A joint purchasing office for state railway and shipyard workshops is renewing the feed axes of its large lathes and milling machines. The old drive cabinets stay, so it needs fan-cooled AC servo motors that work from them, bolt to the existing gearboxes and belt plates, and can be accepted by measurement on a test bench. The slides run level and must stay put when power is cut.

The motors work in coolant mist and chips, in air of up to 40 °C. If the fan stops, the motor must warn the drive before it is damaged. The workshops' own fitters change the fan and the position sensor with the motor on the machine, and must not have to re-time the commutation. All cables plug in; the power cable comes from the rear. The motor is lifted by hoist. Later lots will ask for less torque on the same faces, so parts that can be shared are welcome.

| Item | Target or limit |
|---|---|
| Quantity | 400 a year |
| Torque, fan running | 57 Nm continuous, 150 Nm peak |
| Top speed | 3,000 rpm |
| Holding torque, power off | 14 Nm |
| Belt pull, middle of shaft end | 2 kN; 15,000 h bearing life at top speed |
| Drive output | 300 V DC bus; 120° current blocks, 100 A continuous, 270 A peak |
| Signals | speed voltage, three commutation signals (15 V supply), 2,500 lines a turn (5 V) |
| Fan supply | 230 V |
| Mounting face | pilot 130 j6; four 14 mm holes on 215; four M10 on 165 |
| Shaft end | plain, 32 k6 × 60, M10 centre thread |
| Protection | IP65; fan IP44 |
| Room | machine guard 700 mm behind the mounting face; 340 wide, 300 high |
| Mass | 90 kg at most |

---

## What the old cabinets dictate

At 3,000 rpm the motor may not generate more than the 300 V bus can drive against, and at 57 Nm it may not draw more than 100 A. The first caps the torque per ampere, the second sets its floor at 57 / 100 = 0.57 Nm/A.

The winding gives 0.78 Nm/A cold, hence 0.78 × 314 rad/s = 245 V. With the magnets at 90 °C an estimated 0.66 Nm/A remains:

- Continuous: 57 / 0.66 = about 87 A. Two phases of 0.062 ohm lose 2 × 0.062 × 87² = 0.94 kW.
- Peak: 240 A × 0.66 = 158 Nm, which leaves 5 % for saturation at 150 Nm.

The body has about 0.39 m² of surface. In still air, at 10 W/m²K and 80 K, that sheds 0.31 kW. The fan therefore has to carry off most of the heat.

## Where the fan goes and how long the core is

| Choice | Taken | Alternative | Why it loses |
|---|---|---|---|
| Fan | on the side, in a shroud round the body | behind the encoder | fan, panel and guard add 69.5 to a motor that ends at 626; the intake would face the machine guard at 4.5 mm |
| Core | 300 long | 225 long | the same winding needs 115 A; more turns in the same slots cost at least a third more heat, on a shorter core |
| Front bearing | 6307, C 35.5 kN | 6207, C about 26 kN | (26 / 2.35)³ million turns is 7,500 h |

The side fan leaves 26 mm between its frame and the body for the air to turn. End walls close the shroud on the fan's side. On the other side the air leaves past the body through gaps of 8.5 mm, about 57 cm² in all, not counting the grooves and corner channels. Carrying 1 kW at a 20 K rise from 40 °C takes 0.044 m³/s, or at most about 8 m/s there.

## Torque from ferrite

At 57 Nm the shear at the 110 bore is 57 / (2π × 0.055² × 0.3) = 10 kPa, within reach of ferrite. Six poles of 12 mm thick arcs face 36 slots. At 240 A, four slots of six conductors per pole put half of 5.8 kA across each magnet, against 12 mm × 350 kA/m = 4.2 kA.

The rotor iron is four identical packs of 75 mm, so shorter motors can use them too. Each pack's magnets sit 2.5° further round than the last one's, a quarter of the 10° slot pitch, which smooths the cogging. At 3,000 rpm a 195 g magnet pulls outward with about 0.9 kN; a wound aramid band holds it at 14 MPa, of some 1,000 it can bear, and leaves 0.7 mm of running clearance.

## Belt pull, shaft and bearings

The pull acts 30 mm ahead of the face. The bearings stand 397 mm apart, so the front one takes 2 kN × 450 / 397 = 2.27 kN, and about 2.35 kN with its share of the rotor. Life is (35.5 / 2.35)³ million turns, or 19,000 h.

The shaft's critical notch is the 33 mm circlip groove: 81 Nm of bending gives 23 MPa and 150 Nm of torque 21 MPa, which even trebled by the notch combine to 130 MPa, against some 200 MPa for C45 in fatigue. The front bearing is fixed. The rear 6206 floats against a wave spring, because the aluminium body outgrows the shaft.

A permanent-magnet brake behind the front bearing is rated to hold 14 Nm without power.

## Holding a steel core in an aluminium body

The core is 0.25 to 0.35 mm larger than the bore. At 200 °C the housing grows 0.72 and the core drops in, with no key. In service aluminium outgrows steel by 0.20 at 120 °C throughout, which leaves 0.05. At about 145 °C throughout nothing would be left. Three 145 °C switches in the winding trip the drive; the housing runs cooler than they do, but this margin is thin: core and housing temperatures at the trip have to be worked out, and the switches must open lower if the grip falls short.

## Feedback that stays timed

A six-pole ring magnet on the shaft serves both a small wound core, for the speed voltage, and three Hall latches, for commutation. Core and board share one carrier, which turns through 40°, one phase step, and is then clamped.

The encoder sits behind, on its own adapter and bellows coupling, and comes off together with the feedback cover, without touching that carrier. Over about 520 mm the warm body outgrows the shaft by 520 × 12e-6 × 80 = 0.5 mm. The coupling allows 0.5 each way, so it is clamped 0.2 short when cold.

## Pieces and processes

Only the stator sheets, 240,000 a year, reach the numbers for a stamping die.

| Pieces | Material | Process and what it asks |
|---|---|---|
| Housing | 6063-T6 | extruded, bored, tapped; one constant section |
| Front flange, rear shield | A356 | gravity die-cast, machined; 1° draft |
| Encoder cover, connector hood and lid | A356 | investment-cast, drilled; the encoder cover also turned |
| Stator sheets (600) | M400-50A | stamped, bonded, ground outside |
| Tacho sheets (16) | M400-50A | laser-cut, ground outside |
| Shaft | C45 | turned, milled, ground |
| Rotor packs (4), bearing cap | S355 | turned; packs broached |
| Balance rings (2) | stainless 304 | turned; non-magnetic |
| Seal sleeve | 100Cr6 | turned, hardened, ground |
| Tacho hub | 11SMnPb30 | turned |
| Tacho carrier, feedback cover, encoder adapter | 6061-T6 | turned, milled |
| Connector base | 6061-T6 | milled |
| Shroud halves, far cover, brackets, panel, top plate | DC01, 1.5 | laser-cut, bent where needed, powder-coated |
| Guard | S235 wire | bent, welded |
| Gaskets, edge trim | NBR | cut from sheet; extruded |
| Hall board | FR4 | etched, populated |
| Rating plate | 1050 | cut |

Bought: bearings, seals, magnets, winding wire, thermal switches, brake, encoder, coupling, fan, plugs, receptacles and fasteners.

## Leads and plugs

The power receptacle faces rearward on a hood above the body. It is rated 75 A, and 200 A for 5 s; the motor draws 71 A rms and 196 A rms. But the drive can send 100 A and 270 A, at standstill all through the same two contacts, and overloaded contacts can burn. A larger receptacle, rated for 100 A and 270 A at the hood's temperature, must take its place; it may need a taller hood, for which 32 mm of height is free. Brake leads run through a 5 mm wide channel in the back of the core. The tacho harness makes one turn round the shaft, so the cover can be drawn back to reach its plug. The fan's lead is too short to touch the blades.

## Building and servicing it

1. Wind the core and lower it into the hot housing.
2. Build and balance the rotor, join it to flange, bearing and brake, and slide it in from the front. The brake is plugged while the flange stands 80 off.
3. Fit the connector, then the rear shield; time the tacho and clamp it.
4. Fit encoder, adapter and cover as one. The coupling's screw is reached through a plugged side hole.
5. Slide the fan box on from the side and close it with the far cover.

Ten screws release the fan box. Two M8 threads in opposite corners take lifting eyes. An opening in the shroud's top, closed by a plate, is for the connector of a shorter motor.

## Check against the brief

| Target | Verdict |
|---|---|
| 57 Nm continuous | to be tested: about 126 °C in the winding is an estimate |
| 150 Nm peak | not shown: 158 Nm at 240 A is before saturation, which has to be worked out, then tested |
| 3,000 rpm on 300 V | met without load: 245 V; under load, 30 V of resistance at peak current still fits, but the effect of inductance must be calculated and tested |
| Drive current | continuous met by calculation: 87 A of 100 A; peak, 240 A of 270 A, hangs on saturation; to be tested |
| Hold 14 Nm | rated 14 Nm, with nothing in hand; the brake's maker must confirm it when hot; unfit for a heavier hanging axis |
| Belt pull and life | met for fatigue: 19,000 h against the 15,000 h asked; grease life in the warm bearings is still to be calculated |
| Signals, fan supply | met: Hall latches on 15 V, 2,500 lines on 5 V, fan on 230 V; open: how many volts per 1,000 rpm does the drive expect from the tacho? |
| Mounting face, shaft end | met: 130 j6, 14 mm on 215, M10 on 165; 32 k6 × 60, M10 |
| Warning if the fan stops | switches fitted; core grip and encoder temperature to be tested |
| IP65, fan IP44 | to be tested; mist and chips can clog the 8.5 mm air gaps, so a cleaning interval must be set |
| Room | met by the bare motor: 626 behind the face, 301 wide, 268 high; the left signal plug and its cable, with at most 74 mm, must be drawn in |
| Mass | met: stator 28, rotor 21, housing 10 and the rest about 12 make 71 kg; to be weighed |
| Fan and encoder changed in place | met only where the machine guard comes off, the motor's underside can be reached and about 190 mm is free beside the fan, since the fan's lead is unplugged with the fan box off; timing untouched. The 340 given leaves only 39: the lead must become long enough to unplug in front of the box, yet stay clear of the blades once the fan is back in, so that the fan comes out alone. That still takes about 70 mm; can the buyer free it? |
| Plugged cables, power from the rear, hoist | met, except for the power receptacle's rating: four plug connections, the power one facing rearward; two M8 threads for lifting eyes, good for 95 kg each at 45° |
| Shared parts | met: packs, end pieces, fan box |
| 400 a year | met by the processes above |
| Acceptance on a test bench | open: measurements and limits to be agreed with the buyer |

The weak spots are the core's grip when hot, the power receptacle, whose rating the drive can exceed by 33 % (35 % at peak), and an encoder that may see about 106 °C with the fan stopped, for which a 120 °C grade is bought.

Open points, which the model below doesn't show yet:

- Power receptacle: holds up the motor's release.
- Fan lead and the room beside the fan: hold up the release of the fan box only.

design.py (build123d, millimetres) builds the pieces and their assembly, and ends with product, the parts list, where each made piece names the folder of its shop programs. Its other words: bodies: what moves as one, the first standing still; joins: how the copies of a body hold; joints: a tree, each at 0 in the pose drawn; cables: drawn only; order: each copy with the way it comes from, and how far; show: about six seconds of the product at work; stands: false if it is held, hung or bolted down; mounted: what a wall, door or bench holds; in_place: wound, tied or threaded where it sits; carries: the load of its use; yearly: how many are made in a year; spec: the ratings, loads, sizes and flows of such a product; drives: what moves each axis; tools: tool points with their payload; tolerances: datums, sizes and fits that matter, by piece. Part 1 of 3:

FILE: design.py
"""Brushless AC servo motor, frame 112, longest stack, with brake, tacho, encoder and side blower."""

from math import asin, cos, degrees, hypot, radians, sin, tan
from typing import NamedTuple

from build123d import *


# Round pieces lie about their own z, which runs to the rear; their x is up and their y is toward the fan.
# A name that ends in _AT is a distance behind the flange face.

# ---- Front flange: IEC 60072 face, 130 j6 pilot, four holes on 215, four M10 on 165
FLANGE_W, FLANGE_CUT, FLANGE_CORNER_R, FLANGE_T = 192, 21, 6, 17
PILOT_D, PILOT_H = 130, 4
DISH_D, DISH_FLOOR_D, DISH_AT = 120, 116, 1.5
MOUNT_PCD, MOUNT_D, INNER_PCD = 215, 14, 165
RING_POCKET_R, RING_POCKET_DEPTH = (67, 84), 11
RIB_W, EJECTOR_D, EJECTOR_R = 4.5, 7, 75
BOSS_FLANK = [(45, 42.6), (75, 51)]
CORNER_POCKET = [(88.5, 66, 3), (70.5, 66, 4), (70.5, 53, 4), (76, 49, 6), (88.5, 26, 2.5)]
CORNER_POCKET_DEPTH, TIE_SEAT_AT = 7.5, 9
DRAFT, POCKET_DRAFT, POCKET_FLOOR_R = 1, 2, 1.5
TIE_SPOT = (78, 57)
SPARE_PCD, BRAKE_PCD, JACK_PCD = 85, 104, 108
INNER_THREAD_L = 16  # 1.6 d: bears an 8.8 screw at its full 48 Nm
BRAKE_SEAT_AT = 11
HUB_D, HUB_END_AT, LIP_D = 116, 33, 49
RELIEF_D, RELIEF_AT = 70, 11  # the hub and the cap touch only the outer ring
FRONT_SEAT_D, REAR_SEAT_D, SPIGOT_L, SPIGOT_BORE = 176, 168, 9, 154
SHIELD_PLAY, SPIGOT_PLAY, LEAD_IN = 0.08, 0.06, 0.5
CORD, GROOVE_DEPTH, GROOVE_W = 2, 1.6, 2.7  # O-ring grooves to ISO 3601-2

# ---- Bearings and seal: bore, outside, width
# The 2 kN belt pull and the rotor put 2.35 kN on the front bearing (C 35.5 kN): L10 is 19,000 h at top speed.
FRONT_BEARING, REAR_BEARING = (35, 80, 21), (30, 62, 16)  # 6307-2RS and 6206-2RS
SEAL = (40, 52, 7)  # DIN 3760
SEAL_AT = 2
CAP_D, CAP_PCD, CAP_T = 96, 88, 4
CAP_NIP, SLEEVE_FIT = 0.15, 0.04  # the outer ring stands proud of the hub, so that the cap clamps it
CAP_AT = HUB_END_AT + CAP_NIP
FRONT_BEARING_AT = CAP_AT - FRONT_BEARING[2]
WAVE_GAP, WAVE_T, WAVE_W, WAVES = 2.8, 0.6, 4.5, 4
WAVE_PRELOAD = 0.2
SEAL_WASHERS = {4: (4.2, 8, 1), 5: (5.2, 9, 1)}  # DIN 7603 A, under the heads of screws that pass a wall

# ---- Housing: one extruded section
HOUSING_W, HOUSING_L = 190, 407
CHANNEL, CHANNEL_R = 64, 8
FIN_GROOVES = [(35.5, 41.5), (46.5, 51.5), (55.5, 60.5)]
FIN_DEPTH, FIN_R = 6, 1
EXTRUDED_BORE, SEAT_L = 164, 10
EYE_X, EYE_AT, EYE_MOUTH_D = 83, 78, 9.5  # a DIN 580 M8 eye, 36 across, turns 1 clear of the channel's wall
FAR_EYE_AT = 385
LEAD_HOLE_D = 25
LEAD_TUBE = (22, 24.8, 19)  # lines the opening
PLATE_W, PLATE_L, PLATE_T, PLATE_AT = 40, 75, 0.5, 31
HOUSING_END_AT = FLANGE_T + HOUSING_L
FLAT = HOUSING_W / 2

# ---- Stator: 36 slots, six poles, star-connected, class F
# With the magnets at 90 C it gives 0.66 Nm an ampere; 0.062 ohm a phase at 125 C makes 0.94 kW at 57 Nm. At 3000 rpm, cold, it generates 245 V.
STATOR_D, STATOR_BORE, STACK_L, STACK_AT = 170, 110, 300, 78
LAMINATION_T = 0.5
SHRINK_FIT = 0.25  # at the least; the core goes into the housing at 200 C, and still grips when the thermal switches open
BORE_BAND, CORE_BAND = [-0.07, 0], [0, 0.03]  # tolerances of the turned bore and the ground core, both on the tight side
SLOTS, SLOT = 36, [(54, 1.3), (55.8, 1.3), (57.2, 3.3), (76, 4.95)]  # radius and half width
NOTCH_R, NOTCH_HALF = 82, 2.5  # lines up the sheets, clocks the core in the shrinking fixture, then passes the brake leads
HEAD_R, HEAD_L, HEAD_GAP, LINER = (56.5, 80), 22, 2, 0.2
THERMAL_SWITCH, THERMAL_TURNS = (4, 8, 14), (25, 65, 105)  # one on each phase
STACK_END_AT = STACK_AT + STACK_L

# ---- Rotor: four packs, each with six ferrite arcs, slide over their keys and are clamped by a nut
PACKS, PACK_D, PACK_BORE = 4, 83, 45
POLES, MAGNET_D, MAGNET_ARC, MAGNET_L, SKEW_STEP = 6, 107, 54, 74.5, 2.5
GLUE, BAND_T, RING_T, PACK_PLAY = 0.05, 0.8, 6, 0.025
ROTOR_NUT, NUT_THREAD_L, NUT_RELIEF_D, NUT_RELIEF_W, SEAT_SHORT = (40, 58, 9), 14, 37.7, 3, 2  # DIN 981 KM8 on M40 x 1.5
PACK_KEY, BRAKE_KEY = (14, 9, 63, 5.5), (14, 9, 25, 5.5)  # DIN 6885 A: width, height, length, depth in the shaft
KEY_PLAY, KEY_ROOM = 0.05, 0.3
PACK_L = STACK_L / PACKS

# ---- Brake: permanent magnet, 14 Nm, released by 24 V; the frame's standard brake, for a standing axis of no more than that
BRAKE_L, BRAKE_D, BRAKE_RING_L, BRAKE_RECESS_L, BRAKE_GAP = 28, 100, 14, 10, 0.3
BRAKE_SEAT_D, BRAKE_HUB_D, BRAKE_HUB_AT, BRAKE_HUB_L = 45, 60, 39.5, 29
BRAKE_SHIM = (45, 55, 0.5)  # DIN 988, one each side of the hub, picked to set the gap
FRONT_CLIP, BRAKE_CLIP, REAR_CLIP = (33, 1.5, 40.8), (42.5, 1.75, 52), (28.6, 1.5, 35.6)  # DIN 471: groove, thickness, outside
CLIP_PLAY = 0.1
BRAKE_PLUG, BRAKE_PLUG_Z, SOCKET_WALL, PLUG_GRIP = (5, 8, 6, 10), 7, 1.5, 0.06  # the plug: height, width, length of its nose and of its grip

# ---- Shaft: 32 k6 x 60 end with a DIN 332 D centre thread
SHAFT_END_D, SHAFT_END_L, K_FIT = 32, 60, 0.01
CENTRE_THREAD, CENTRE_THREAD_L, CENTRE_MOUTH_D = 10, 22, 13
COLLAR_D, ABUTMENT_D, TACHO_SEAT_D, STUB_D, STUB_LEAD_IN = 55, 37, 20, 10, 1.5
REAR_BEARING_AT, TACHO_HUB_AT, STUB_AT, SHAFT_TAIL_AT = 412, 440, 525, 543
FLAT_DEPTH, FLAT_L = 1, 10  # for the tacho's set screw
COLLAR_AT = BRAKE_HUB_AT + BRAKE_HUB_L + BRAKE_SHIM[2]

# ---- Rear shield with the tacho tube
SHIELD_D, SHIELD_T, EAR_R, EAR_BLEND = 189, 10, 9, 5
TUBE_D, TUBE_L, SEAM_CHAMFER = 115, 74, 2
TUBE_BORE, TUBE_FLOOR, REAR_HUB_D, SHIELD_HOLE_D, SHIELD_RING_BORE = 96, 12, 78, 42, 157
EARTH_R, EARTH_TURN, EARTH_SEAT_D, EARTH_SEAT_DEPTH = 52.5, 215, 13, 1.5  # the motor's earth point, on bare metal
POWER_LUG = (5, 10, 2.4, 6.5, 15)  # thread, eye, thickness, barrel and the distance of its mouth from the eye
COVER_AT = HOUSING_END_AT + TUBE_L

# ---- Tacho and Hall board on one carrier, which turns in slots for timing
CARRIER_D, CARRIER_L, CARRIER_FOOT_T, CARRIER_PLAY, CARRIER_STEP = 80, 32, 5, 0.08, 11
TIMING_PCD, TIMING_TURNS, TIMING_ARC, TIMING_SLOT_W = 88, (60, 180, 300), 40, 3.4  # the slots span one phase step
TIMING_WASHER = (3.2, 7, 0.5)
TACHO_D, TACHO_BORE, TACHO_L, TACHO_SHOULDER_D, TACHO_PLAY = 66, 38, 8, 63, 0.05
CORE_PIN, CORE_PIN_R, MAGNET_PIN, MAGNET_PIN_R = (3, 8), 31.7, (2, 6), 11  # ISO 2338: they clock the core to the board and the magnet to the rotor
PIN_PLAY, PIN_ROOM, PIN_FIT = 0.1, 0.5, 0.01
TACHO_SLOTS, TACHO_SLOT = 18, [(18, 0.8), (19.8, 0.8), (20.8, 2.1), (28, 3.3)]
TACHO_HEAD_R, TACHO_HEAD_L, TACHO_HEAD_GAP = (20.3, 30), 6, 0.5
TACHO_MAGNET, TACHO_MAGNET_START = (28, 36.6, 31), 5
TACHO_HUB_L, TACHO_COLLAR_D, TACHO_SCREW_Z = 46, 35, 41
BOARD_D, BOARD_BORE, BOARD_T, BOARD_PCD, BOARD_HOLE_D = 81, 39, 1.6, 73, 3.2
HEADER_R, HEADER_H, HARNESS_TURN, WINDING_R, WINDING_TURN, WIRE_PAD_PITCH = 28, 6, 270, 26, 30, 3.6
CARRIER_AT = HOUSING_END_AT + TUBE_FLOOR
BOARD_AT = CARRIER_AT + CARRIER_L

# ---- Feedback cover, encoder adapter and encoder cover
COVER_L, COVER_LINE_Z, COVER_LINE_W, COVER_LINE_DEPTH = 32, 26, 1, 0.4
COVER_SPIGOT_L = 16  # guides the cover 6 before the coupling meets the shaft
COVER_BORE, COVER_WALL, COVER_PCD, COVER_SEAT, SMALL_SPIGOT_L = 86, 8, 105.5, 27, 6
COVER_FLAT, COVER_FLAT_L = 54, 28  # pad for the tacho receptacle
ENCODER_TURN = 14
ADAPTER_D, ADAPTER_L = 87, 39
RECESS_R, RECESS_ARC, RECESS_CORNER_R, RECESS_L, RECESS_TURNS = 37, 17, 6, 34, range(30, 360, 60)
DIMPLE_TURN, DIMPLE_Z = -17, 36.5
NECK_D, NECK_BORE, WEB_T, ADAPTER_PCD = 50, 42, 6, 66
HAT_D, HAT_L, HAT_BRIM_T, HAT_PCD = 58, 57, 5, 79
HAT_BORE, HAT_WALL = 48, 4
GUSSET_T, GUSSET_R, GUSSET_END = 4, 42, 53
PAD_R, PAD_W, PAD_END, SIGNAL_Z = 31, 28, 55, 39
ENCODER = (38, 30, 20, 4, 28)  # body diameter and length, pilot diameter and length, screw circle
ENCODER_SHAFT = (6, 15)
COUPLING_D, COUPLING_FREE_L, COUPLING_AT, COUPLING_HUB_L = 19, 28, 533, 8
COUPLING_PRESET = 0.2  # the bellows sits this much short when cold, because the warm housing outgrows the shaft
COUPLING_SCREW_Z, COUPLING_SCREW_Y, COUPLING_SEAT_X, COUPLING_SLIT = 3.5, 7, -2, 0.6
SIGNAL_W, SIGNAL_T, SIGNAL_PITCH, SIGNAL_D, SIGNAL_COLLAR_H, SIGNAL_H = 26, 3, 19.8, 23, 6, 21  # M23 flange receptacle
SIGNAL_HOLE_D, SIGNAL_TAIL = 19, 9
COUPLING_L = COUPLING_FREE_L - COUPLING_PRESET
ADAPTER_AT = COVER_AT + COVER_L
HAT_AT = ADAPTER_AT + ADAPTER_L

# ---- Power connector; its pieces stand upright, about the middle of the base
POWER_AT = 400
BASE_W, BASE_L, BASE_T, BASE_CORNER_R, BASE_SCREW_PITCH, BASE_SCREW_SEAT = 88, 68, 9, 1, 40, 5
BASE_RING_BORE = 29
GASKET_T, GASKET_GAP = 2, 1.6  # solid NBR of 50 Shore; bare cast pads round the screws stop the squeeze at 20 %
HOOD_GASKET_W = 4  # a narrow band, which the hood's thin foot and the lid's thin wings can squeeze
TOOTHED = {3: (3.2, 5.5, 0.45), 4: (4.3, 7, 0.5), 5: (5.3, 10, 0.6)}  # toothed washers, which bite through the paint; their teeth are left off
FOOT_PAD_D, POWER_PAD_D, LID_PAD_X, LID_PAD_Y, PAD_PLAY = 8, 6, 18, (-6.5, 1.5), 0.5
FOOT_W, FOOT_T, FOOT_R, FOOT_BLEND, FOOT_PITCH = 67, 3, 4.5, 0.5, 58
HOOD_W, HOOD_FRONT, HOOD_REAR, HOOD_H, HOOD_R = 50, -22, 30, 49, 4
HOOD_WALL, HOOD_REAR_WALL, HOOD_BOSS = 4, 9, (17, 7)
SLOPE, SLOPE_START, LID_T, LID_W, LID_WALL = 40, 20, 3, 31, 2.5
LID_CREST, LID_CREST_R, LID_EDGE_R = [(-17, 43.5), (-9, HOOD_H)], 2, 1.5
LID_SCREW_X, LID_SCREW_S, LID_RIB = 21, 22, (2, 18, 3.5)
WINDOW_Y = (-15, 10)
POWER_Z, POWER_W, POWER_T, POWER_D, POWER_L = 27, 47, 6, 40, 21
POWER_TAB = (6, 1.4, 2.6)  # reaches over the gasket and clocks the receptacle: width, height, length
POWER_PITCH, POWER_HOLE_D, POWER_TAIL = 37, 34, 8
PHASE_PINS, EARTH_PIN = [(-9, 1), (9, 1), (4, -7)], (-4, -7)
SMALL_PINS = [(2, 10.5), (6, 9), (-2, 10.5), (-6, 9)]  # brake and thermal switches
BASE_TOP = FLAT + BASE_T
HOOD_FOOT = BASE_TOP + GASKET_GAP

# ---- Shroud; its pieces stand upright, about the point where the fan's axis crosses the shaft's
SHEET, BEND_R = 1.5, 2
FAN_AT, SHROUD_L, SHROUD_TOP, SHROUD_END = 279, 150, 105, 187
WALL_START, WALL_CLEAR, TONGUE, TONGUE_R, TRIM_EDGE = 41, 0.8, 67, 6, 96.7
TRIM_L, TRIM_W, TRIM_T, TRIM_BACK, TRIM_GRIP = 125, 8.5, 5, 2, 0.2
HOOK_X, HOOK_CREST, HOOK_SLOPE, HOOK_END, TOP_HOOK_END = -75, 111.5, 45, 96, 7
HOOK_SCREW_Z, TOP_HOOK_SCREWS, BOTTOM_HOOK_SCREWS = 100.5, (-60, -8), (-55, 55)
SLOT_X, SLOT_PITCH, SLOT_L, SLOT_W = 88, 111, 10, 5.5
TOP_PLATE_W, TOP_PLATE_L, TOP_SCREW_X, TOP_SCREW_Y = 120, 76, 54.5, (5, 65)
NOTCH_W, NOTCH_L = 92, 60  # takes the connector of a shorter motor
PLUG_WELDS, PLUG_WELD_D = [(170, -79), (164, -88)], 3
FAR_X, FAR_STEP, FAR_EDGE, TAB_TOP, TAB_X, TAB_Y = -SHROUD_TOP, 70, 107.5, 113, -44, (8, 68)
CLAMP_PITCH, CLAMP_UNDER_X = (110, 60), 30  # four screws into the housing's far side and two into its underside
CLAMP_SPACER = (6, 7.5, 11)  # self-clinching: bore, which takes up the scatter of the bends, shank and body
PANEL_X, PANEL_PLAY, PANEL_HOLE_D, PANEL_SCREW = 177.5, 0.6, 141, (56.5, 84)
BRACKET_W, BRACKET_LEGS = 20, (18, 24)
PLUG_W, PLUG_L, PLUG_SPOT = 27, 31, (162, -75)
PLUG_PITCH, PLUG_FOOT_T, PLUG_HOLE_D, PLUG_CAP_L = 35, 3, 14, 16  # the cap covers the terminals and grips the leads
FAN_LUG, LUG_H = (4, 8, 0.8, 3.5, 7.5), 7  # thread, eye, thickness, barrel and its distance from the eye
STUD_SPOT, STUD_D, STUD_L, STUD_WASHER = (132, -68), 4, 8, (4.3, 9, 0.5)  # the fan box's earth, on bare metal
AXIS_H = HOOK_CREST

# ---- Fan and guard, about the fan's axis; z points out of the panel
FAN_PITCH, FAN_TURN, FAN_HUB_D, FAN_HUB_HOLES = 162, -43, 62, 45
FAN_D, FAN_BORE, FAN_L, FAN_EAR_T, IMPELLER_D, BLADES = 145.6, 140, 55, 8, 137, 5
STRUTS, CABLE_STRUT = (14, 104, 194, 284), 150
FAN_LEAD_PLUG, FAN_LEAD_Z = (7, 12, 7, 14), -37  # as the brake's plug, on the underside of the fan's ring
GUARD_RINGS, RING_WIRE, SPOKE_WIRE, SPACER_L, CORNER_SPACER_L = (74, 89.5, 105, 120.5, 136), 1.6, 2, 6, 3
EYE_R, EYE_ARC, VEE_HALF, VEE_R, VEE_END, VEE_FOOT = 3.25, 280, 31, 15, 71.5, 4
VEE_TURNS = (90, 270)
SPOKE_Z = SPACER_L + SPOKE_WIRE / 2
VEE_HOOK_R = SPACER_L / 2

# ---- Metric threads and the holes that go with them
PITCH = {2: 0.4, 2.5: 0.45, 3: 0.5, 4: 0.7, 5: 0.8, 6: 1, 8: 1.25, 10: 1.5, 40: 1.5}
TAP_DRILL = {2.5: 2.05, 3: 2.5, 4: 3.3, 5: 4.2, 6: 5, 8: 6.8, 10: 8.5}
CLEAR = {2: 2.4, 2.5: 2.9, 3: 3.4, 4: 4.5, 5: 5.5, 6: 6.6}
CLINCH = {3: (4.2, 6.3, 1.5), 4: (5.4, 7.9, 2)}  # hole, body, height
SCREW_HEAD = {2: (3.8, 1.5), 2.5: (4.5, 2), 3: (5.5, 2.5), 4: (7, 3), 5: (8.5, 4), 6: (10, 5)}  # ISO 4762: head, key

BELOW, ABOVE = (Align.CENTER, Align.CENTER, Align.MAX), (Align.CENTER, Align.CENTER, Align.MIN)
FLIP = Rot(180, 0, 0)
QUARTERS = ((1, 0), (0, 1), (-1, 0), (0, -1))


def polar(r, angle):
    return (r * cos(radians(angle)), r * sin(radians(angle)))


def ring_of(pcd, count, first=0):
    return [polar(pcd / 2, first + 360 * k / count) for k in range(count)]


def corners(w, h):
    return [(sx * w / 2, sy * h / 2) for sx, sy in ((1, 1), (-1, 1), (-1, -1), (1, -1))]


def front(z):
    return Plane((0, 0, z), x_dir=(1, 0, 0), z_dir=(0, 0, -1))


def rear(z):
    return Plane.XY.offset(z)


def flank(r, angle, z):
    """A face at radius r of a round piece, looking outward; its x runs along the axis."""
    return Plane((*polar(r, angle), z), x_dir=(0, 0, 1), z_dir=(*polar(1, angle), 0))


class Holes(NamedTuple):
    """Like holes that go into one face. kind: drill, flat (a counterbore), ream, tap (blind) or tap through; mouth: a countersink."""

    name: str
    face: Plane
    spots: list
    d: float
    depth: float
    kind: str = "drill"
    mouth: float = 0

    @property
    def drilled(self):
        return self.depth + (1.6 * PITCH[self.d] if self.kind == "tap" else 0)


def sink(table):
    for holes in table:
        with Locations(holes.face), Locations(*holes.spots):
            Cylinder(holes.d / 2, holes.depth, align=BELOW, mode=Mode.SUBTRACT)
            if holes.kind == "tap":
                Cylinder(TAP_DRILL[holes.d] / 2, holes.drilled, align=BELOW, mode=Mode.SUBTRACT)
            if holes.mouth:
                Cone(0, holes.mouth / 2, holes.mouth / 2, align=BELOW, mode=Mode.SUBTRACT)


def chamfered(points):
    """A turned contour of (diameter, z), in which a third number is a chamfer at that corner."""
    out = []
    for k, (d, z, *size) in enumerate(points):
        for other in (points[k - 1], points[(k + 1) % len(points)]) if size else ():
            share = size[0] / hypot((other[0] - d) / 2, other[1] - z)
            out.append((d + (other[0] - d) * share, z + (other[1] - z) * share))
        if not size:
            out.append((d, z))
    return out


def outline(points, plane=Plane.XY):
    """A polygon in which a third number is a radius at that corner."""
    with BuildSketch() as sketch:
        with BuildLine():
            Polyline(*[p[:2] for p in points], close=True)
        make_face()
        for r in {p[2] for p in points if len(p) > 2}:
            spots = [p[:2] for p in points if p[2:] == (r,)]
            fillet([v for v in sketch.vertices() if any(hypot(v.X - x, v.Y - y) < 1e-4 for x, y in spots)], r)
    return plane * sketch.sketch.face()


def turn(points, mode=Mode.ADD):
    revolve(outline([(d / 2, z) for d, z in chamfered(points)], Plane.XZ), Axis.Z, mode=mode)


def tube(bore, d, z0, z1, edge=None):
    size = (edge,) if edge else ()
    return [(bore, z0, *size), (d, z0, *size), (d, z1, *size), (bore, z1, *size)]


def cut_groove(groove):
    root, z0, z1, d = groove
    turn(tube(root, d + 2, z0, z1), Mode.SUBTRACT)


def ring_groove(d, middle):
    """Root, both flanks and outside diameter of an O-ring's groove in a spigot."""
    return (d - 2 * GROOVE_DEPTH, middle - GROOVE_W / 2, middle + GROOVE_W / 2, d)


# ======================================================================== front end
TIE_SPOTS = corners(2 * TIE_SPOT[0], 2 * TIE_SPOT[1]) + corners(2 * TIE_SPOT[1], 2 * TIE_SPOT[0])
FRONT_FIT, REAR_FIT = FRONT_SEAT_D - SHIELD_PLAY, REAR_SEAT_D - SHIELD_PLAY
FLANGE_GROOVE = ring_groove(FRONT_SEAT_D, FLANGE_T + SPIGOT_L / 2)
FLANGE_PILOT = [(DISH_D, -PILOT_H), (PILOT_D, -PILOT_H, LEAD_IN), (PILOT_D, 0)]
FLANGE_SPIGOT = [(FRONT_FIT, FLANGE_T), (FRONT_FIT, FLANGE_T + SPIGOT_L, 1), (SPIGOT_BORE, FLANGE_T + SPIGOT_L)]
FLANGE_MOAT = [(SPIGOT_BORE / 2, HUB_END_AT + 4), (SPIGOT_BORE / 2 - 2, FLANGE_T, 3), (HUB_D / 2 + 3, FLANGE_T, 3), (HUB_D / 2, HUB_END_AT + 4)]
FLANGE_BEARING_BORE = [(HUB_D, HUB_END_AT), (FRONT_BEARING[1], HUB_END_AT, LEAD_IN), (FRONT_BEARING[1], FRONT_BEARING_AT), (RELIEF_D, FRONT_BEARING_AT), (RELIEF_D, RELIEF_AT), (LIP_D, RELIEF_AT)]
FLANGE_SEAL_BORE = [(LIP_D, SEAL_AT + SEAL[2]), (SEAL[1], SEAL_AT + SEAL[2]), (SEAL[1], DISH_AT, LEAD_IN), (DISH_FLOOR_D, DISH_AT)]
FLANGE_HOLES = [
    Holes("mounting holes", front(0), ring_of(MOUNT_PCD, 4, 45), MOUNT_D, FLANGE_T),
    Holes("inner mounting threads", front(0), ring_of(INNER_PCD, 4, 45), 10, INNER_THREAD_L, "tap"),
    Holes("tie screw holes", front(0), TIE_SPOTS, CLEAR[6], FLANGE_T),
    Holes("tie screw seats", front(0), TIE_SPOTS, 11, TIE_SEAT_AT, "flat"),
    Holes("brake screw holes", front(DISH_AT), ring_of(BRAKE_PCD, 6), CLEAR[5], HUB_END_AT - DISH_AT),
    Holes("brake screw seats", front(DISH_AT), ring_of(BRAKE_PCD, 6), 10, BRAKE_SEAT_AT - DISH_AT, "flat"),
    Holes("spare threads", front(DISH_AT), ring_of(SPARE_PCD, 4), 5, 7.5, "tap"),
    Holes("puller threads", front(DISH_AT), ring_of(JACK_PCD, 3, -90), 5, 10, "tap"),
]
CAP_SPOTS = ring_of(CAP_PCD, 6, 30)
FLANGE_REAR_HOLES = [Holes("bearing cap threads", rear(HUB_END_AT), CAP_SPOTS, 4, 9.5, "tap")]


def flange_outline():
    a, b, r = FLANGE_W / 2, FLANGE_W / 2 - FLANGE_CUT, FLANGE_CORNER_R
    return outline([(a, b, r), (b, a, r), (-b, a, r), (-a, b, r), (-a, -b, r), (-b, -a, r), (b, -a, r), (a, -b, r)])


def flange_pockets(start):
    """The sixteen cast pockets in the mounting face, from start in front of it."""
    with BuildSketch() as sector:
        Circle(RING_POCKET_R[1])
        Circle(RING_POCKET_R[0], mode=Mode.SUBTRACT)
        add(outline([(45, RIB_W / 2), (90, RIB_W / 2), (90, 51), *BOSS_FLANK[::-1]]), mode=Mode.INTERSECT)
        fillet(sector.vertices(), 2.5)
        with Locations((EJECTOR_R + 0.5, 0)):
            Circle(EJECTOR_D / 2, mode=Mode.SUBTRACT)
        fillet([v for v in sector.vertices() if hypot(v.X - EJECTOR_R - 0.5, v.Y) < EJECTOR_D / 2 + 0.01], 2.5)
    pockets = []
    for shape, depth in ((sector.sketch.face(), RING_POCKET_DEPTH), (outline(CORNER_POCKET), CORNER_POCKET_DEPTH)):
        with BuildPart() as pocket:
            extrude(Pos(0, 0, -start) * shape, depth + start, dir=(0, 0, 1))
            draft(pocket.faces().sort_by(Axis.Z)[1:-1], Plane.XY, POCKET_DRAFT)
            fillet(pocket.faces().sort_by(Axis.Z)[-1].edges(), POCKET_FLOOR_R)
        pockets += [Rot(0, 0, 90 * k) * side for side in (pocket.part, mirror(pocket.part, Plane.XZ, mode=Mode.PRIVATE)) for k in range(4)]
    return pockets


def make_front_flange():
    pockets = flange_pockets(2)
    with BuildPart() as part:
        extrude(flange_outline(), FLANGE_T, dir=(0, 0, 1), taper=-DRAFT)
        Cylinder(PILOT_D / 2 - 1, FLANGE_T, align=ABOVE, mode=Mode.SUBTRACT)
        turn([*FLANGE_PILOT, (FRONT_FIT, 0), *FLANGE_SPIGOT, (SPIGOT_BORE - 10, FLANGE_T + SPIGOT_L), (SPIGOT_BORE - 10, HUB_END_AT), *FLANGE_BEARING_BORE, *FLANGE_SEAL_BORE])
        revolve(outline(FLANGE_MOAT, Plane.XZ), Axis.Z, mode=Mode.SUBTRACT)
        cut_groove(FLANGE_GROOVE)
        add(pockets, mode=Mode.SUBTRACT)
        sink(FLANGE_HOLES + FLANGE_REAR_HOLES)
    return part.part


CAP_SECTION = tube(RELIEF_D, CAP_D - SPIGOT_PLAY, 0, CAP_T, 0.3)
CAP_HOLES = [Holes("screw holes", rear(CAP_T), CAP_SPOTS, CLEAR[4], CAP_T)]


def make_bearing_cap():
    with BuildPart() as part:
        turn(CAP_SECTION)
        sink(CAP_HOLES)
    return part.part


SLEEVE_BORE, FRONT_CLIP_AT = FRONT_BEARING[0] + K_FIT - SLEEVE_FIT, FRONT_BEARING_AT - FRONT_CLIP[1]
SLEEVE_SECTION = [(SLEEVE_BORE, 0, 0.3), (SEAL[0], 0, 0.8), (SEAL[0], FRONT_CLIP_AT, 0.3), (SLEEVE_BORE, FRONT_CLIP_AT, LEAD_IN)]


def make_seal_sleeve():
    with BuildPart() as part:
        turn(SLEEVE_SECTION)
    return part.part


# ======================================================================== housing and stator
def housing_section():
    """Corners of the extruded section, each with its radius."""
    half = [p for a, b in FIN_GROOVES for p in ((FLAT, a, FIN_R), (FLAT - FIN_DEPTH, a, 2), (FLAT - FIN_DEPTH, b, 2), (FLAT, b, FIN_R))] + [(FLAT, CHANNEL, FIN_R)]
    quarter = [*half, (CHANNEL, CHANNEL, CHANNEL_R), *[(y, x, r) for x, y, r in half[::-1]]]
    return [(x * c - y * s, x * s + y * c, r) for c, s in QUARTERS for x, y, r in quarter]


def top(x):
    """A face of the housing that looks up; its x runs along the shaft, from the flange face."""
    return Plane((x, 0, -FLANGE_T), x_dir=(0, 0, 1), z_dir=(1, 0, 0))


BASE_SCREW_X = sum(FIN_GROOVES[0]) / 2
BASE_SCREW_SPOTS = corners(2 * BASE_SCREW_X, BASE_SCREW_PITCH)
# Flange seat, stator bore and shield seat fall in steps, so that one pass from the front cuts all three.
HOUSING_BORE = [
    (FRONT_SEAT_D + 6, 0), (FRONT_SEAT_D, 0, 1), (FRONT_SEAT_D, SEAT_L), (STATOR_D, SEAT_L, 1), (STATOR_D, STACK_END_AT - FLANGE_T),
    (REAR_SEAT_D, STACK_END_AT - FLANGE_T), (REAR_SEAT_D, HOUSING_L, 1), (FRONT_SEAT_D + 6, HOUSING_L),
]
CLAMP_SPOTS = corners(*CLAMP_PITCH)
CLAMP_UNDER_SPOTS = [(CLAMP_UNDER_X, side * CLAMP_PITCH[0] / 2) for side in (-1, 1)]
HOUSING_END_HOLES = [Holes("front tie threads", front(0), TIE_SPOTS, 6, 19, "tap"), Holes("rear tie threads", rear(HOUSING_L), TIE_SPOTS, 6, 17, "tap")]
HOUSING_TOP_HOLES = [
    Holes("lead opening", top(FLAT), [(POWER_AT, 0)], LEAD_HOLE_D, 16),
    Holes("connector base threads", top(FLAT - FIN_DEPTH), [(POWER_AT + y, x) for x, y in BASE_SCREW_SPOTS], 4, 10.2, "tap"),
    Holes("lifting eye threads", top(CHANNEL), [(EYE_AT, -EYE_X), (FAR_EYE_AT, EYE_X)], 8, 14, "tap", EYE_MOUTH_D),
]
HOUSING_BLOWER_HOLES = [
    Holes("far side threads", flank(FLAT, 270, FAN_AT - FLANGE_T), CLAMP_SPOTS, 5, 10.7, "tap"),
    Holes("underside threads", flank(FLAT, 180, FAN_AT - FLANGE_T), [(y, x) for x, y in CLAMP_UNDER_SPOTS], 5, 10.7, "tap"),
]


def make_housing():
    with BuildPart() as part:
        extrude(outline(housing_section()), HOUSING_L, dir=(0, 0, 1))
        turn([(0, -1), (FRONT_SEAT_D + 6, -1), *HOUSING_BORE, (FRONT_SEAT_D + 6, HOUSING_L + 1), (0, HOUSING_L + 1)], Mode.SUBTRACT)
        sink(HOUSING_END_HOLES + HOUSING_TOP_HOLES + HOUSING_BLOWER_HOLES)
    return part.part


def make_rating_plate():
    with BuildPart() as part:
        with BuildSketch():
            RectangleRounded(PLATE_W, PLATE_L, 1)
        extrude(amount=PLATE_T)
    return part.part


def slot_outline(slot):
    return [(r, -w) for r, w in slot] + [(r, w) for r, w in slot[::-1]]


CORE_NOTCH = slot_outline([(NOTCH_R, NOTCH_HALF), (STATOR_D / 2 + 1, NOTCH_HALF)])
TACHO_NOTCH = slot_outline([(r, (CORE_PIN[0] + PIN_PLAY) / 2) for r in (CORE_PIN_R - PIN_ROOM, TACHO_D / 2 + 1)])


def lamination(d, bore, t, slots, slot, notch):
    with BuildPart() as part:
        with BuildSketch():
            Circle(d / 2)
            Circle(bore / 2, mode=Mode.SUBTRACT)
            with PolarLocations(0, slots, 180 / slots):
                add(outline(slot_outline(slot)), mode=Mode.SUBTRACT)
            add(outline(notch), mode=Mode.SUBTRACT)
        extrude(amount=t)
    return part.part


def make_stator_lamination():
    return lamination(STATOR_D + SHRINK_FIT, STATOR_BORE, LAMINATION_T, SLOTS, SLOT, CORE_NOTCH)


def make_tacho_lamination(stock=0):
    return lamination(TACHO_D - TACHO_PLAY + stock, TACHO_BORE, LAMINATION_T, TACHO_SLOTS, TACHO_SLOT, TACHO_NOTCH)


def winding(slots, slot, length, head_r, head_l, gap):
    """Coil sides in their slots, and the two laced heads."""
    (r0, w0), (r1, w1), (inner, outer) = *slot[-2:], head_r
    with BuildPart() as part:
        with BuildSketch(rear(-gap - head_l / 2)):
            with PolarLocations(0, slots, 180 / slots):
                add(outline(slot_outline([(r0 + LINER, w0 - 0.02), (r1 - 0.02, w1 - 0.02)])))
        extrude(amount=length + 2 * gap + head_l)
        for near, far in ((-gap, -gap - head_l), (length + gap, length + gap + head_l)):
            revolve(outline([(inner, near, 0.3), (outer, near, 1.5), (outer, far, head_l / 3), (inner, far, head_l / 3)], Plane.XZ), Axis.Z)
    return part.part


THERMAL_AT = STACK_END_AT + HEAD_GAP + 9
THERMAL_PLACES = [Location(flank(HEAD_R[1], angle, THERMAL_AT - STACK_AT)) for angle in THERMAL_TURNS]


def make_stator_winding():
    coils = winding(SLOTS, SLOT, STACK_L, HEAD_R, HEAD_L, HEAD_GAP)
    with BuildPart() as part:
        add(coils)
        with Locations(*THERMAL_PLACES):
            Box(*THERMAL_SWITCH[::-1], align=BELOW, mode=Mode.SUBTRACT)
    return part.part


def make_thermal_switch():
    with BuildPart() as part:
        Box(*THERMAL_SWITCH[::-1], align=BELOW)
        fillet(part.edges().filter_by(Axis.X).group_by(Axis.Z)[-1], 1.5)
    return part.part


def make_tacho_winding():
    return winding(TACHO_SLOTS, TACHO_SLOT, TACHO_L, TACHO_HEAD_R, TACHO_HEAD_L, TACHO_HEAD_GAP)


# ======================================================================== rotor
PACK_SEAT_D, RING_AT, RING_END_AT = PACK_BORE - PACK_PLAY, STACK_AT - RING_T, STACK_END_AT + RING_T
SEAT_END_AT = RING_END_AT - SEAT_SHORT
THREAD_END_AT = SEAT_END_AT + NUT_THREAD_L
SHAFT_FRONT = [
    (CENTRE_MOUTH_D, -SHAFT_END_L), (SHAFT_END_D + K_FIT, -SHAFT_END_L, 1), (SHAFT_END_D + K_FIT, 0),
    (FRONT_BEARING[0] + K_FIT, 0, LEAD_IN), (FRONT_BEARING[0] + K_FIT, CAP_AT),
    (BRAKE_SEAT_D - 0.03, CAP_AT, 0.3), (BRAKE_SEAT_D - 0.03, COLLAR_AT), (COLLAR_D, COLLAR_AT, 0.3), (COLLAR_D, RING_AT),
]
SHAFT_MIDDLE = [(COLLAR_D, RING_AT), (PACK_SEAT_D, RING_AT), (PACK_SEAT_D, SEAT_END_AT, LEAD_IN), (ROTOR_NUT[0], SEAT_END_AT), (ROTOR_NUT[0], THREAD_END_AT, 1), (ABUTMENT_D, THREAD_END_AT)]
SHAFT_REAR = [
    (ABUTMENT_D, THREAD_END_AT), (ABUTMENT_D, REAR_BEARING_AT, 0.3), (REAR_BEARING[0] + K_FIT, REAR_BEARING_AT), (REAR_BEARING[0] + K_FIT, TACHO_HUB_AT, 1),
    (TACHO_SEAT_D - 0.03, TACHO_HUB_AT), (TACHO_SEAT_D - 0.03, STUB_AT, LEAD_IN), (STUB_D - 0.03, STUB_AT), (STUB_D - 0.03, SHAFT_TAIL_AT, STUB_LEAD_IN), (0, SHAFT_TAIL_AT),
]
REAR_CLIP_AT, BRAKE_CLIP_AT = REAR_BEARING_AT + REAR_BEARING[2], BRAKE_HUB_AT - BRAKE_SHIM[2] - BRAKE_CLIP[1]
FRONT_GROOVES = [(clip[0], at - CLIP_PLAY, at + clip[1], d) for clip, at, d in ((FRONT_CLIP, FRONT_CLIP_AT, FRONT_BEARING[0]), (BRAKE_CLIP, BRAKE_CLIP_AT, BRAKE_SEAT_D))]
REAR_GROOVE = (REAR_CLIP[0], REAR_CLIP_AT, REAR_CLIP_AT + REAR_CLIP[1] + CLIP_PLAY, REAR_BEARING[0])
NUT_RELIEF = (NUT_RELIEF_D, SEAT_END_AT, SEAT_END_AT + NUT_RELIEF_W, ROTOR_NUT[0])
PACK_KEYS_AT = [STACK_AT + (k + 0.5) * PACK_L for k in range(PACKS)]
BRAKE_KEY_AT = BRAKE_HUB_AT + BRAKE_HUB_L / 2
KEY_SEATS = [(BRAKE_KEY, BRAKE_SEAT_D, BRAKE_KEY_AT), *[(PACK_KEY, PACK_BORE, at) for at in PACK_KEYS_AT]]
TACHO_SCREW_AT = TACHO_HUB_AT + TACHO_SCREW_Z
CENTRE_HOLE = Holes("centre thread", front(-SHAFT_END_L), [(0, 0)], CENTRE_THREAD, CENTRE_THREAD_L, "tap")


def make_shaft():
    with BuildPart() as part:
        turn([(0, CENTRE_MOUTH_D / 2 - SHAFT_END_L), *SHAFT_FRONT, *SHAFT_MIDDLE[1:], *SHAFT_REAR[1:]])
        for groove in (*FRONT_GROOVES, NUT_RELIEF, REAR_GROOVE):
            cut_groove(groove)
        for (w, h, length, depth), d, at in KEY_SEATS:
            with BuildSketch(flank(d / 2 - depth, 0, at)):
                SlotOverall(length, w)
            extrude(amount=h, mode=Mode.SUBTRACT)
        with Locations(flank(TACHO_SEAT_D / 2 - FLAT_DEPTH, 0, TACHO_SCREW_AT)):
            Box(FLAT_L, TACHO_SEAT_D, 2 * FLAT_DEPTH, align=ABOVE, mode=Mode.SUBTRACT)
        sink([CENTRE_HOLE])
    return part.part


def keyway_top(key, bore):
    return bore / 2 - key[3] + key[1] + KEY_ROOM


def cut_keyway(key, bore, length):
    Box(keyway_top(key, bore), key[0] + KEY_PLAY, length, align=(Align.MIN, Align.CENTER, Align.MIN), mode=Mode.SUBTRACT)


PACK_SECTION = tube(PACK_BORE, PACK_D, 0, PACK_L, LEAD_IN)
BALANCE_SECTION = [(PACK_BORE, 0, 0.8), (MAGNET_D, 0, LEAD_IN), (MAGNET_D, RING_T, LEAD_IN), (PACK_BORE, RING_T, 0.8)]


def make_rotor_pack():
    with BuildPart() as part:
        turn(PACK_SECTION)
        cut_keyway(PACK_KEY, PACK_BORE, PACK_L)
    return part.part


def make_balance_ring():
    with BuildPart() as part:
        turn(BALANCE_SECTION)
    return part.part


NUT_THREAD = Holes("thread", front(0), [(0, 0)], ROTOR_NUT[0], ROTOR_NUT[2], "tap through")


def make_rotor_nut():
    bore, d, length = ROTOR_NUT
    with BuildPart() as part:
        turn([(bore, 0), (d, 0, 0.3), (d, length, 2), (bore, length)])
        with PolarLocations(d / 2, 4):  # for a hook spanner
            Box(5, 6, length, align=ABOVE, mode=Mode.SUBTRACT)
    return part.part


def make_magnet():
    with BuildPart() as part:
        section = outline(tube(PACK_D / 2 + GLUE, MAGNET_D / 2, 0, MAGNET_L), Plane.XZ)
        revolve(Rot(0, 0, -MAGNET_ARC / 2) * section, Axis.Z, MAGNET_ARC)
    return part.part


def make_sleeve(bore, d, length):
    """Any bought plain ring: band, tube, spacer or washer."""
    with BuildPart() as part:
        turn(tube(bore, d, 0, length))
    return part.part


def make_key(key):
    with BuildPart() as part:
        with BuildSketch():
            SlotOverall(key[2], key[0])
        extrude(amount=key[1])
    return part.part


def make_circlip(clip):
    groove, t, d = clip
    with BuildPart() as part:
        with BuildSketch():
            Circle(d / 2)
            with Locations(*[polar(groove / 2 + 3, a) for a in (-11, 11)]):
                Circle(2.8)
                Circle(1, mode=Mode.SUBTRACT)
            Circle(groove / 2, mode=Mode.SUBTRACT)
            Rectangle(d, 2, align=(Align.MIN, Align.CENTER), mode=Mode.SUBTRACT)
        extrude(amount=t)
    return part.part


def bearing_ring(bearing, inner):
    """The inner ring with its balls, or the outer ring with its two seals."""
    bore, d, w = bearing
    pitch, ball, land = (bore + d) / 4, 0.3 * (d - bore), 0.32 * (d - bore)
    with BuildPart() as part:
        if inner:
            turn([(bore, 0, 0.8), (bore + land * 0.8, 0), (bore + land * 0.8, w), (bore, w, 0.8)])
            with Locations((0, 0, w / 2)), PolarLocations(pitch - 1.5, 9):
                Sphere(ball / 2)
        else:
            seal = bore + land * 0.8 + 0.06
            turn([(seal, 0.5), (d - land, 0.5), (d - land, 0), (d, 0, 0.8), (d, w, 0.8), (d - land, w), (d - land, w - 0.5), (seal, w - 0.5), (seal, w - 2), (d - land, w - 2), (d - land, 2), (seal, 2)])
            with Locations((0, 0, w / 2)):
                Torus(pitch - 1.5, ball / 2 + 0.1, mode=Mode.SUBTRACT)
    return part.part


def make_shaft_seal():
    bore, d, w = SEAL
    with BuildPart() as part:
        turn([(d - 3, 0), (d + 0.2, 0, 0.5), (d + 0.2, w, 0.5), (bore + 2, w), (bore - 0.4, 2.5), (bore + 3, 1), (bore + 5, 2.5), (bore + 4, w - 1.5), (d - 3, w - 1.5)])
    return part.part


def make_wave_spring():
    def wave(r):
        return Edge.make_spline([Vector(*polar(r, a), (WAVE_GAP - WAVE_T) / 2 + (WAVE_GAP + WAVE_PRELOAD - WAVE_T) / 2 * cos(radians(WAVES * a))) for a in range(5, 356, 5)])

    with BuildPart() as part:
        add(Solid.extrude(Face.make_surface_from_curves(wave(REAR_BEARING[1] / 2 - 0.5 - WAVE_W), wave(REAR_BEARING[1] / 2 - 0.5)), (0, 0, WAVE_T)))
    return part.part


def plug_nose(plug):
    """A plug's section, with one corner cut off as its key."""
    (x, y), *others = corners(*plug[:2])
    return outline([(x, y - 1.5), (x - 1.5, y), *others])


def make_plug(plug):
    """Its nose points to -z, and its lead leaves along +z; the latch is left off"""
    h, w, nose, grip = plug
    with BuildPart() as part:
        extrude(plug_nose(plug), nose, dir=(0, 0, -1))
        extrude(rounded(h + SOCKET_WALL, w + SOCKET_WALL, 1), grip, dir=(0, 0, 1))
    return part.part


def socket_mouth(plug, d, angle, z):
    """The mouth of a socket that lies on a ring of diameter d and looks along its rim."""
    return Plane((*polar(d / 2 + SOCKET_WALL + plug[0] / 2, angle), z), x_dir=(*polar(1, angle), 0), z_dir=(*polar(1, angle + 90), 0))


def add_socket(plug, mouth):
    h, w, nose, _ = plug
    extrude(mouth * rounded(h + 2 * SOCKET_WALL + 1, w + 2 * SOCKET_WALL, 0.5, (-0.5, 0)), nose + 2 * SOCKET_WALL, dir=-mouth.z_dir)
    extrude(mouth * plug_nose((h - PLUG_GRIP, w - PLUG_GRIP)), nose, dir=-mouth.z_dir, mode=Mode.SUBTRACT)


BRAKE_THREADS = Holes("mounting threads", front(0), ring_of(BRAKE_PCD, 6), 5, 11, "tap")
BRAKE_SOCKET = socket_mouth(BRAKE_PLUG, HUB_D, 15, BRAKE_PLUG_Z)


def make_brake_body():
    bore, face = BRAKE_HUB_D + 2, BRAKE_L
    with BuildPart() as part:
        turn([(CAP_D, 0, LEAD_IN), (HUB_D, 0, LEAD_IN), (HUB_D, BRAKE_RING_L, LEAD_IN), (BRAKE_D, BRAKE_RING_L), (BRAKE_D, face), (bore, face), (bore, BRAKE_RECESS_L), (CAP_D, BRAKE_RECESS_L)])
        turn(tube(bore + 12, BRAKE_D - 12, face - 1, face), Mode.SUBTRACT)  # the potted coil lies between the two poles
        add_socket(BRAKE_PLUG, BRAKE_SOCKET)
        sink([BRAKE_THREADS])
    return part.part


def make_brake_armature():
    face = HUB_END_AT + BRAKE_L + BRAKE_GAP - BRAKE_HUB_AT
    with BuildPart() as part:
        turn([(BRAKE_SEAT_D, 0, LEAD_IN), (BRAKE_HUB_D, 0, LEAD_IN), (BRAKE_HUB_D, face + 4.5), (BRAKE_HUB_D + 10, face + 4.5), (BRAKE_HUB_D + 10, face + 4), (BRAKE_HUB_D + 2, face + 4), (BRAKE_HUB_D + 2, face),
              (BRAKE_D, face), (BRAKE_D, face + 4), (BRAKE_D - 16, face + 4), (BRAKE_D - 16, BRAKE_HUB_L, LEAD_IN), (BRAKE_SEAT_D, BRAKE_HUB_L, 0.8)])
        cut_keyway(BRAKE_KEY, BRAKE_SEAT_D, BRAKE_HUB_L)
    return part.part


# ======================================================================== rear shield, tacho and encoder
REAR_HUB_Z, SPRING_FLOOR = REAR_BEARING_AT - HOUSING_END_AT, REAR_CLIP_AT + WAVE_GAP - HOUSING_END_AT
SHIELD_GROOVE = ring_groove(REAR_SEAT_D, -SPIGOT_L / 2)
SHIELD_SPIGOT = [(SHIELD_RING_BORE, -SPIGOT_L), (REAR_FIT, -SPIGOT_L, 1), (REAR_FIT, 0)]
SHIELD_MOAT = [(REAR_HUB_D / 2 - 1, REAR_HUB_Z - 4), (REAR_HUB_D / 2 + 1, 0, 3), (SHIELD_RING_BORE / 2 - 0.5, 0, 2), (SHIELD_RING_BORE / 2 + 0.3, REAR_HUB_Z - 4)]
SHIELD_TUBE = [(TUBE_D, SHIELD_T), (TUBE_D, TUBE_L, SEAM_CHAMFER), (TUBE_BORE, TUBE_L, 1), (TUBE_BORE, TUBE_FLOOR), (SHIELD_HOLE_D, TUBE_FLOOR)]
SHIELD_BEARING_BORE = [(SHIELD_HOLE_D, SPRING_FLOOR), (REAR_BEARING[1] + 0.02, SPRING_FLOOR), (REAR_BEARING[1] + 0.02, REAR_HUB_Z, LEAD_IN), (REAR_HUB_D + 10, REAR_HUB_Z)]
TIMING_SPOTS = [polar(TIMING_PCD / 2, angle) for angle in TIMING_TURNS]
COVER_SPOTS, EARTH_SPOT = ring_of(COVER_PCD, 4, 45), polar(EARTH_R, -EARTH_TURN)
SHIELD_FRONT_HOLES = [
    Holes("tie screw holes", front(0), TIE_SPOTS, CLEAR[6], SHIELD_T),
    Holes("timing clamp threads", front(0), TIMING_SPOTS, 3, TUBE_FLOOR, "tap through"),
    Holes("earth lug's seat", front(0), [EARTH_SPOT], EARTH_SEAT_D, EARTH_SEAT_DEPTH, "flat"),
    Holes("earth thread", front(EARTH_SEAT_DEPTH), [EARTH_SPOT], POWER_LUG[0], 10.5, "tap"),
]
SHIELD_REAR_HOLES = [Holes("cover threads", rear(TUBE_L), COVER_SPOTS, 4, 10, "tap")]


def shield_outline():
    with BuildSketch() as sketch:
        Circle(SHIELD_D / 2)
        with Locations(*TIE_SPOTS):
            Circle(EAR_R)
        fillet([v for v in sketch.vertices() if abs(hypot(v.X, v.Y) - SHIELD_D / 2) < 1e-3 and abs(v.Y) > 1], EAR_BLEND)
    return sketch.sketch.face()

def make_rear_shield():
    with BuildPart() as part:
        extrude(shield_outline(), SHIELD_T, taper=DRAFT)
        Cylinder(TUBE_D / 2 - 1, SHIELD_T, align=ABOVE, mode=Mode.SUBTRACT)
        turn([*SHIELD_SPIGOT, (REAR_FIT, SHIELD_T), *SHIELD_TUBE, *SHIELD_BEARING_BORE, (REAR_HUB_D + 10, -SPIGOT_L)])
        revolve(outline(SHIELD_MOAT, Plane.XZ), Axis.Z, mode=Mode.SUBTRACT)
        cut_groove(SHIELD_GROOVE)
        sink(SHIELD_FRONT_HOLES + SHIELD_REAR_HOLES)
    return part.part


CARRIER_OUTSIDE = [(TACHO_SHOULDER_D, 0), (TUBE_BORE - CARRIER_PLAY, 0, 0.8), (TUBE_BORE - CARRIER_PLAY, CARRIER_FOOT_T, 0.3), (CARRIER_D, CARRIER_FOOT_T), (CARRIER_D, CARRIER_L, 0.3)]
CARRIER_INSIDE = [(TACHO_D, CARRIER_L, LEAD_IN), (TACHO_D, CARRIER_STEP), (TACHO_SHOULDER_D, CARRIER_STEP)]
BOARD_SPOTS = ring_of(BOARD_PCD, 3)
CORE_PIN_Z = CARRIER_STEP + TACHO_L / 2
CARRIER_HOLES = [
    Holes("board threads", rear(CARRIER_L), BOARD_SPOTS, 3, 8, "tap"),
    Holes("core pin", flank(CARRIER_D / 2, 0, CORE_PIN_Z), [(0, 0)], CORE_PIN[0] - PIN_FIT, CORE_PIN[1], "ream"),
]


def make_tacho_carrier():
    with BuildPart() as part:
        turn(CARRIER_OUTSIDE + CARRIER_INSIDE)
        with BuildSketch():
            with PolarLocations(0, len(TIMING_TURNS), TIMING_TURNS[0]):
                SlotArc(Edge.make_circle(TIMING_PCD / 2, start_angle=-TIMING_ARC / 2, end_angle=TIMING_ARC / 2), TIMING_SLOT_W)
        extrude(amount=CARRIER_FOOT_T, mode=Mode.SUBTRACT)
        sink(CARRIER_HOLES)
    return part.part


TACHO_COLLAR_Z = TACHO_MAGNET_START + TACHO_MAGNET[2]
HUB_OUTSIDE = [(TACHO_MAGNET[0] - 2 * GLUE, 0, LEAD_IN), (TACHO_MAGNET[0] - 2 * GLUE, TACHO_COLLAR_Z), (TACHO_COLLAR_D, TACHO_COLLAR_Z, 0.3), (TACHO_COLLAR_D, TACHO_HUB_L, LEAD_IN)]
HUB_INSIDE = [(TACHO_SEAT_D, TACHO_HUB_L, LEAD_IN), (TACHO_SEAT_D, 0, 0.8)]
MAGNET_PIN_Z = TACHO_COLLAR_Z - PIN_ROOM - MAGNET_PIN[0] / 2
HUB_HOLES = [
    Holes("set screw thread", flank(TACHO_COLLAR_D / 2, 0, TACHO_SCREW_Z), [(0, 0)], 4, 8.5, "tap through"),
    Holes("magnet pin", flank(TACHO_MAGNET[0] / 2, 180, MAGNET_PIN_Z), [(0, 0)], MAGNET_PIN[0] - PIN_FIT, 4.5, "ream"),
]


def make_tacho_hub():
    with BuildPart() as part:
        turn(HUB_OUTSIDE + HUB_INSIDE)
        sink(HUB_HOLES)
    return part.part


def make_tacho_magnet():
    """The notch lies in the middle of a pole, and the ring is magnetised from it."""
    bore, d, length = TACHO_MAGNET
    with BuildPart() as part:
        turn(tube(bore, d, 0, length))
        with Locations((0, 0, length)):
            Box(d, MAGNET_PIN[0] + PIN_PLAY, MAGNET_PIN[0] + 2 * PIN_ROOM, align=(Align.MAX, Align.CENTER, Align.MAX), mode=Mode.SUBTRACT)
    return part.part


def make_hall_board():
    with BuildPart() as part:
        with BuildSketch():
            Circle(BOARD_D / 2)
            Circle(BOARD_BORE / 2, mode=Mode.SUBTRACT)
            with Locations(*BOARD_SPOTS):
                Circle(BOARD_HOLE_D / 2, mode=Mode.SUBTRACT)
        extrude(amount=BOARD_T)
    return part.part


def signal_holes(face, wall):
    return [Holes("receptacle opening", face, [(0, 0)], SIGNAL_HOLE_D, wall), Holes("receptacle threads", face, corners(SIGNAL_PITCH, SIGNAL_PITCH), 2.5, 5.8, "tap")]


COVER_GROOVE = ring_groove(TUBE_BORE, -SMALL_SPIGOT_L / 2)
COVER_LINE = (TUBE_D - 2 * COVER_LINE_DEPTH, COVER_LINE_Z, COVER_LINE_Z + COVER_LINE_W, TUBE_D)
COVER_OUTSIDE = [(COVER_BORE, -COVER_SPIGOT_L), (TUBE_BORE - SPIGOT_PLAY, -COVER_SPIGOT_L, 1), (TUBE_BORE - SPIGOT_PLAY, 0), (TUBE_D, 0, SEAM_CHAMFER), (TUBE_D, COVER_L, 1.5)]
COVER_INSIDE = [(NECK_D, COVER_L, 0.8), (NECK_D, COVER_L - COVER_WALL), (COVER_BORE, COVER_L - COVER_WALL)]
ADAPTER_SPOTS = ring_of(ADAPTER_PCD, 3)
COVER_PAD = flank(COVER_FLAT, HARNESS_TURN, COVER_L - COVER_FLAT_L / 2 - 3.5)
COVER_HOLES = [
    Holes("cover screw holes", rear(COVER_L), COVER_SPOTS, CLEAR[4], COVER_L),
    Holes("cover screw seats", rear(COVER_L), COVER_SPOTS, 7.5, COVER_L - COVER_SEAT, "flat"),
    Holes("adapter screw holes", rear(COVER_L), ring_of(ADAPTER_PCD, 3, ENCODER_TURN), CLEAR[4], COVER_WALL),
]
COVER_PAD_HOLES = signal_holes(COVER_PAD, 13)


def make_feedback_cover():
    with BuildPart() as part:
        turn(COVER_OUTSIDE + COVER_INSIDE)
        cut_groove(COVER_GROOVE)
        cut_groove(COVER_LINE)
        with Locations(COVER_PAD):
            Box(2 * COVER_L, TUBE_D, 10, align=ABOVE, mode=Mode.SUBTRACT)
        sink(COVER_HOLES + COVER_PAD_HOLES)
    return part.part


NECK_FIT, ADAPTER_END = NECK_D - SPIGOT_PLAY, ADAPTER_L + SMALL_SPIGOT_L
ADAPTER_GROOVES = [ring_groove(NECK_D, -SMALL_SPIGOT_L / 2), ring_groove(NECK_D, ADAPTER_L + SMALL_SPIGOT_L / 2)]
ADAPTER_OUTSIDE = [(NECK_BORE, -SMALL_SPIGOT_L), (NECK_FIT, -SMALL_SPIGOT_L, LEAD_IN), (NECK_FIT, 0), (ADAPTER_D, 0), (ADAPTER_D, ADAPTER_L, LEAD_IN), (NECK_FIT, ADAPTER_L), (NECK_FIT, ADAPTER_END, LEAD_IN)]
ADAPTER_INSIDE = [(NECK_BORE, ADAPTER_END), (NECK_BORE, ADAPTER_L), (ENCODER[2], ADAPTER_L, LEAD_IN), (ENCODER[2], ADAPTER_L - WEB_T), (NECK_BORE, ADAPTER_L - WEB_T)]
HAT_SPOTS, ENCODER_SPOTS = [polar(HAT_PCD / 2, angle) for angle in RECESS_TURNS], ring_of(ENCODER[4], 3)
# The way to the coupling's clamp screw passes beside the axis, and comes out between two recesses.
ACCESS_Z, ACCESS_LEAN = COUPLING_AT + COUPLING_SCREW_Z - ADAPTER_AT, degrees(asin(2 * COUPLING_SCREW_Y / ADAPTER_D))
ACCESS = Plane((-ADAPTER_D / 2, 0, ACCESS_Z), x_dir=(0, 0, 1), z_dir=(*polar(1, 180 + ACCESS_LEAN), 0))
ADAPTER_FRONT_HOLES = [Holes("mounting threads", front(0), ADAPTER_SPOTS, 4, 10, "tap")]
ADAPTER_REAR_HOLES = [
    Holes("encoder screw holes", rear(ADAPTER_L), ENCODER_SPOTS, CLEAR[3], WEB_T),
    Holes("cover threads", rear(ADAPTER_L), HAT_SPOTS, 3, ADAPTER_L - RECESS_L, "tap through"),
]
ADAPTER_SIDE_HOLES = [
    Holes("way to the coupling's screw", ACCESS.offset(1), [(0, 0)], 8, 27, "tap through"),
    Holes("timing mark", flank(ADAPTER_D / 2, DIMPLE_TURN, DIMPLE_Z), [(0, 0)], 3, 1.5),
]
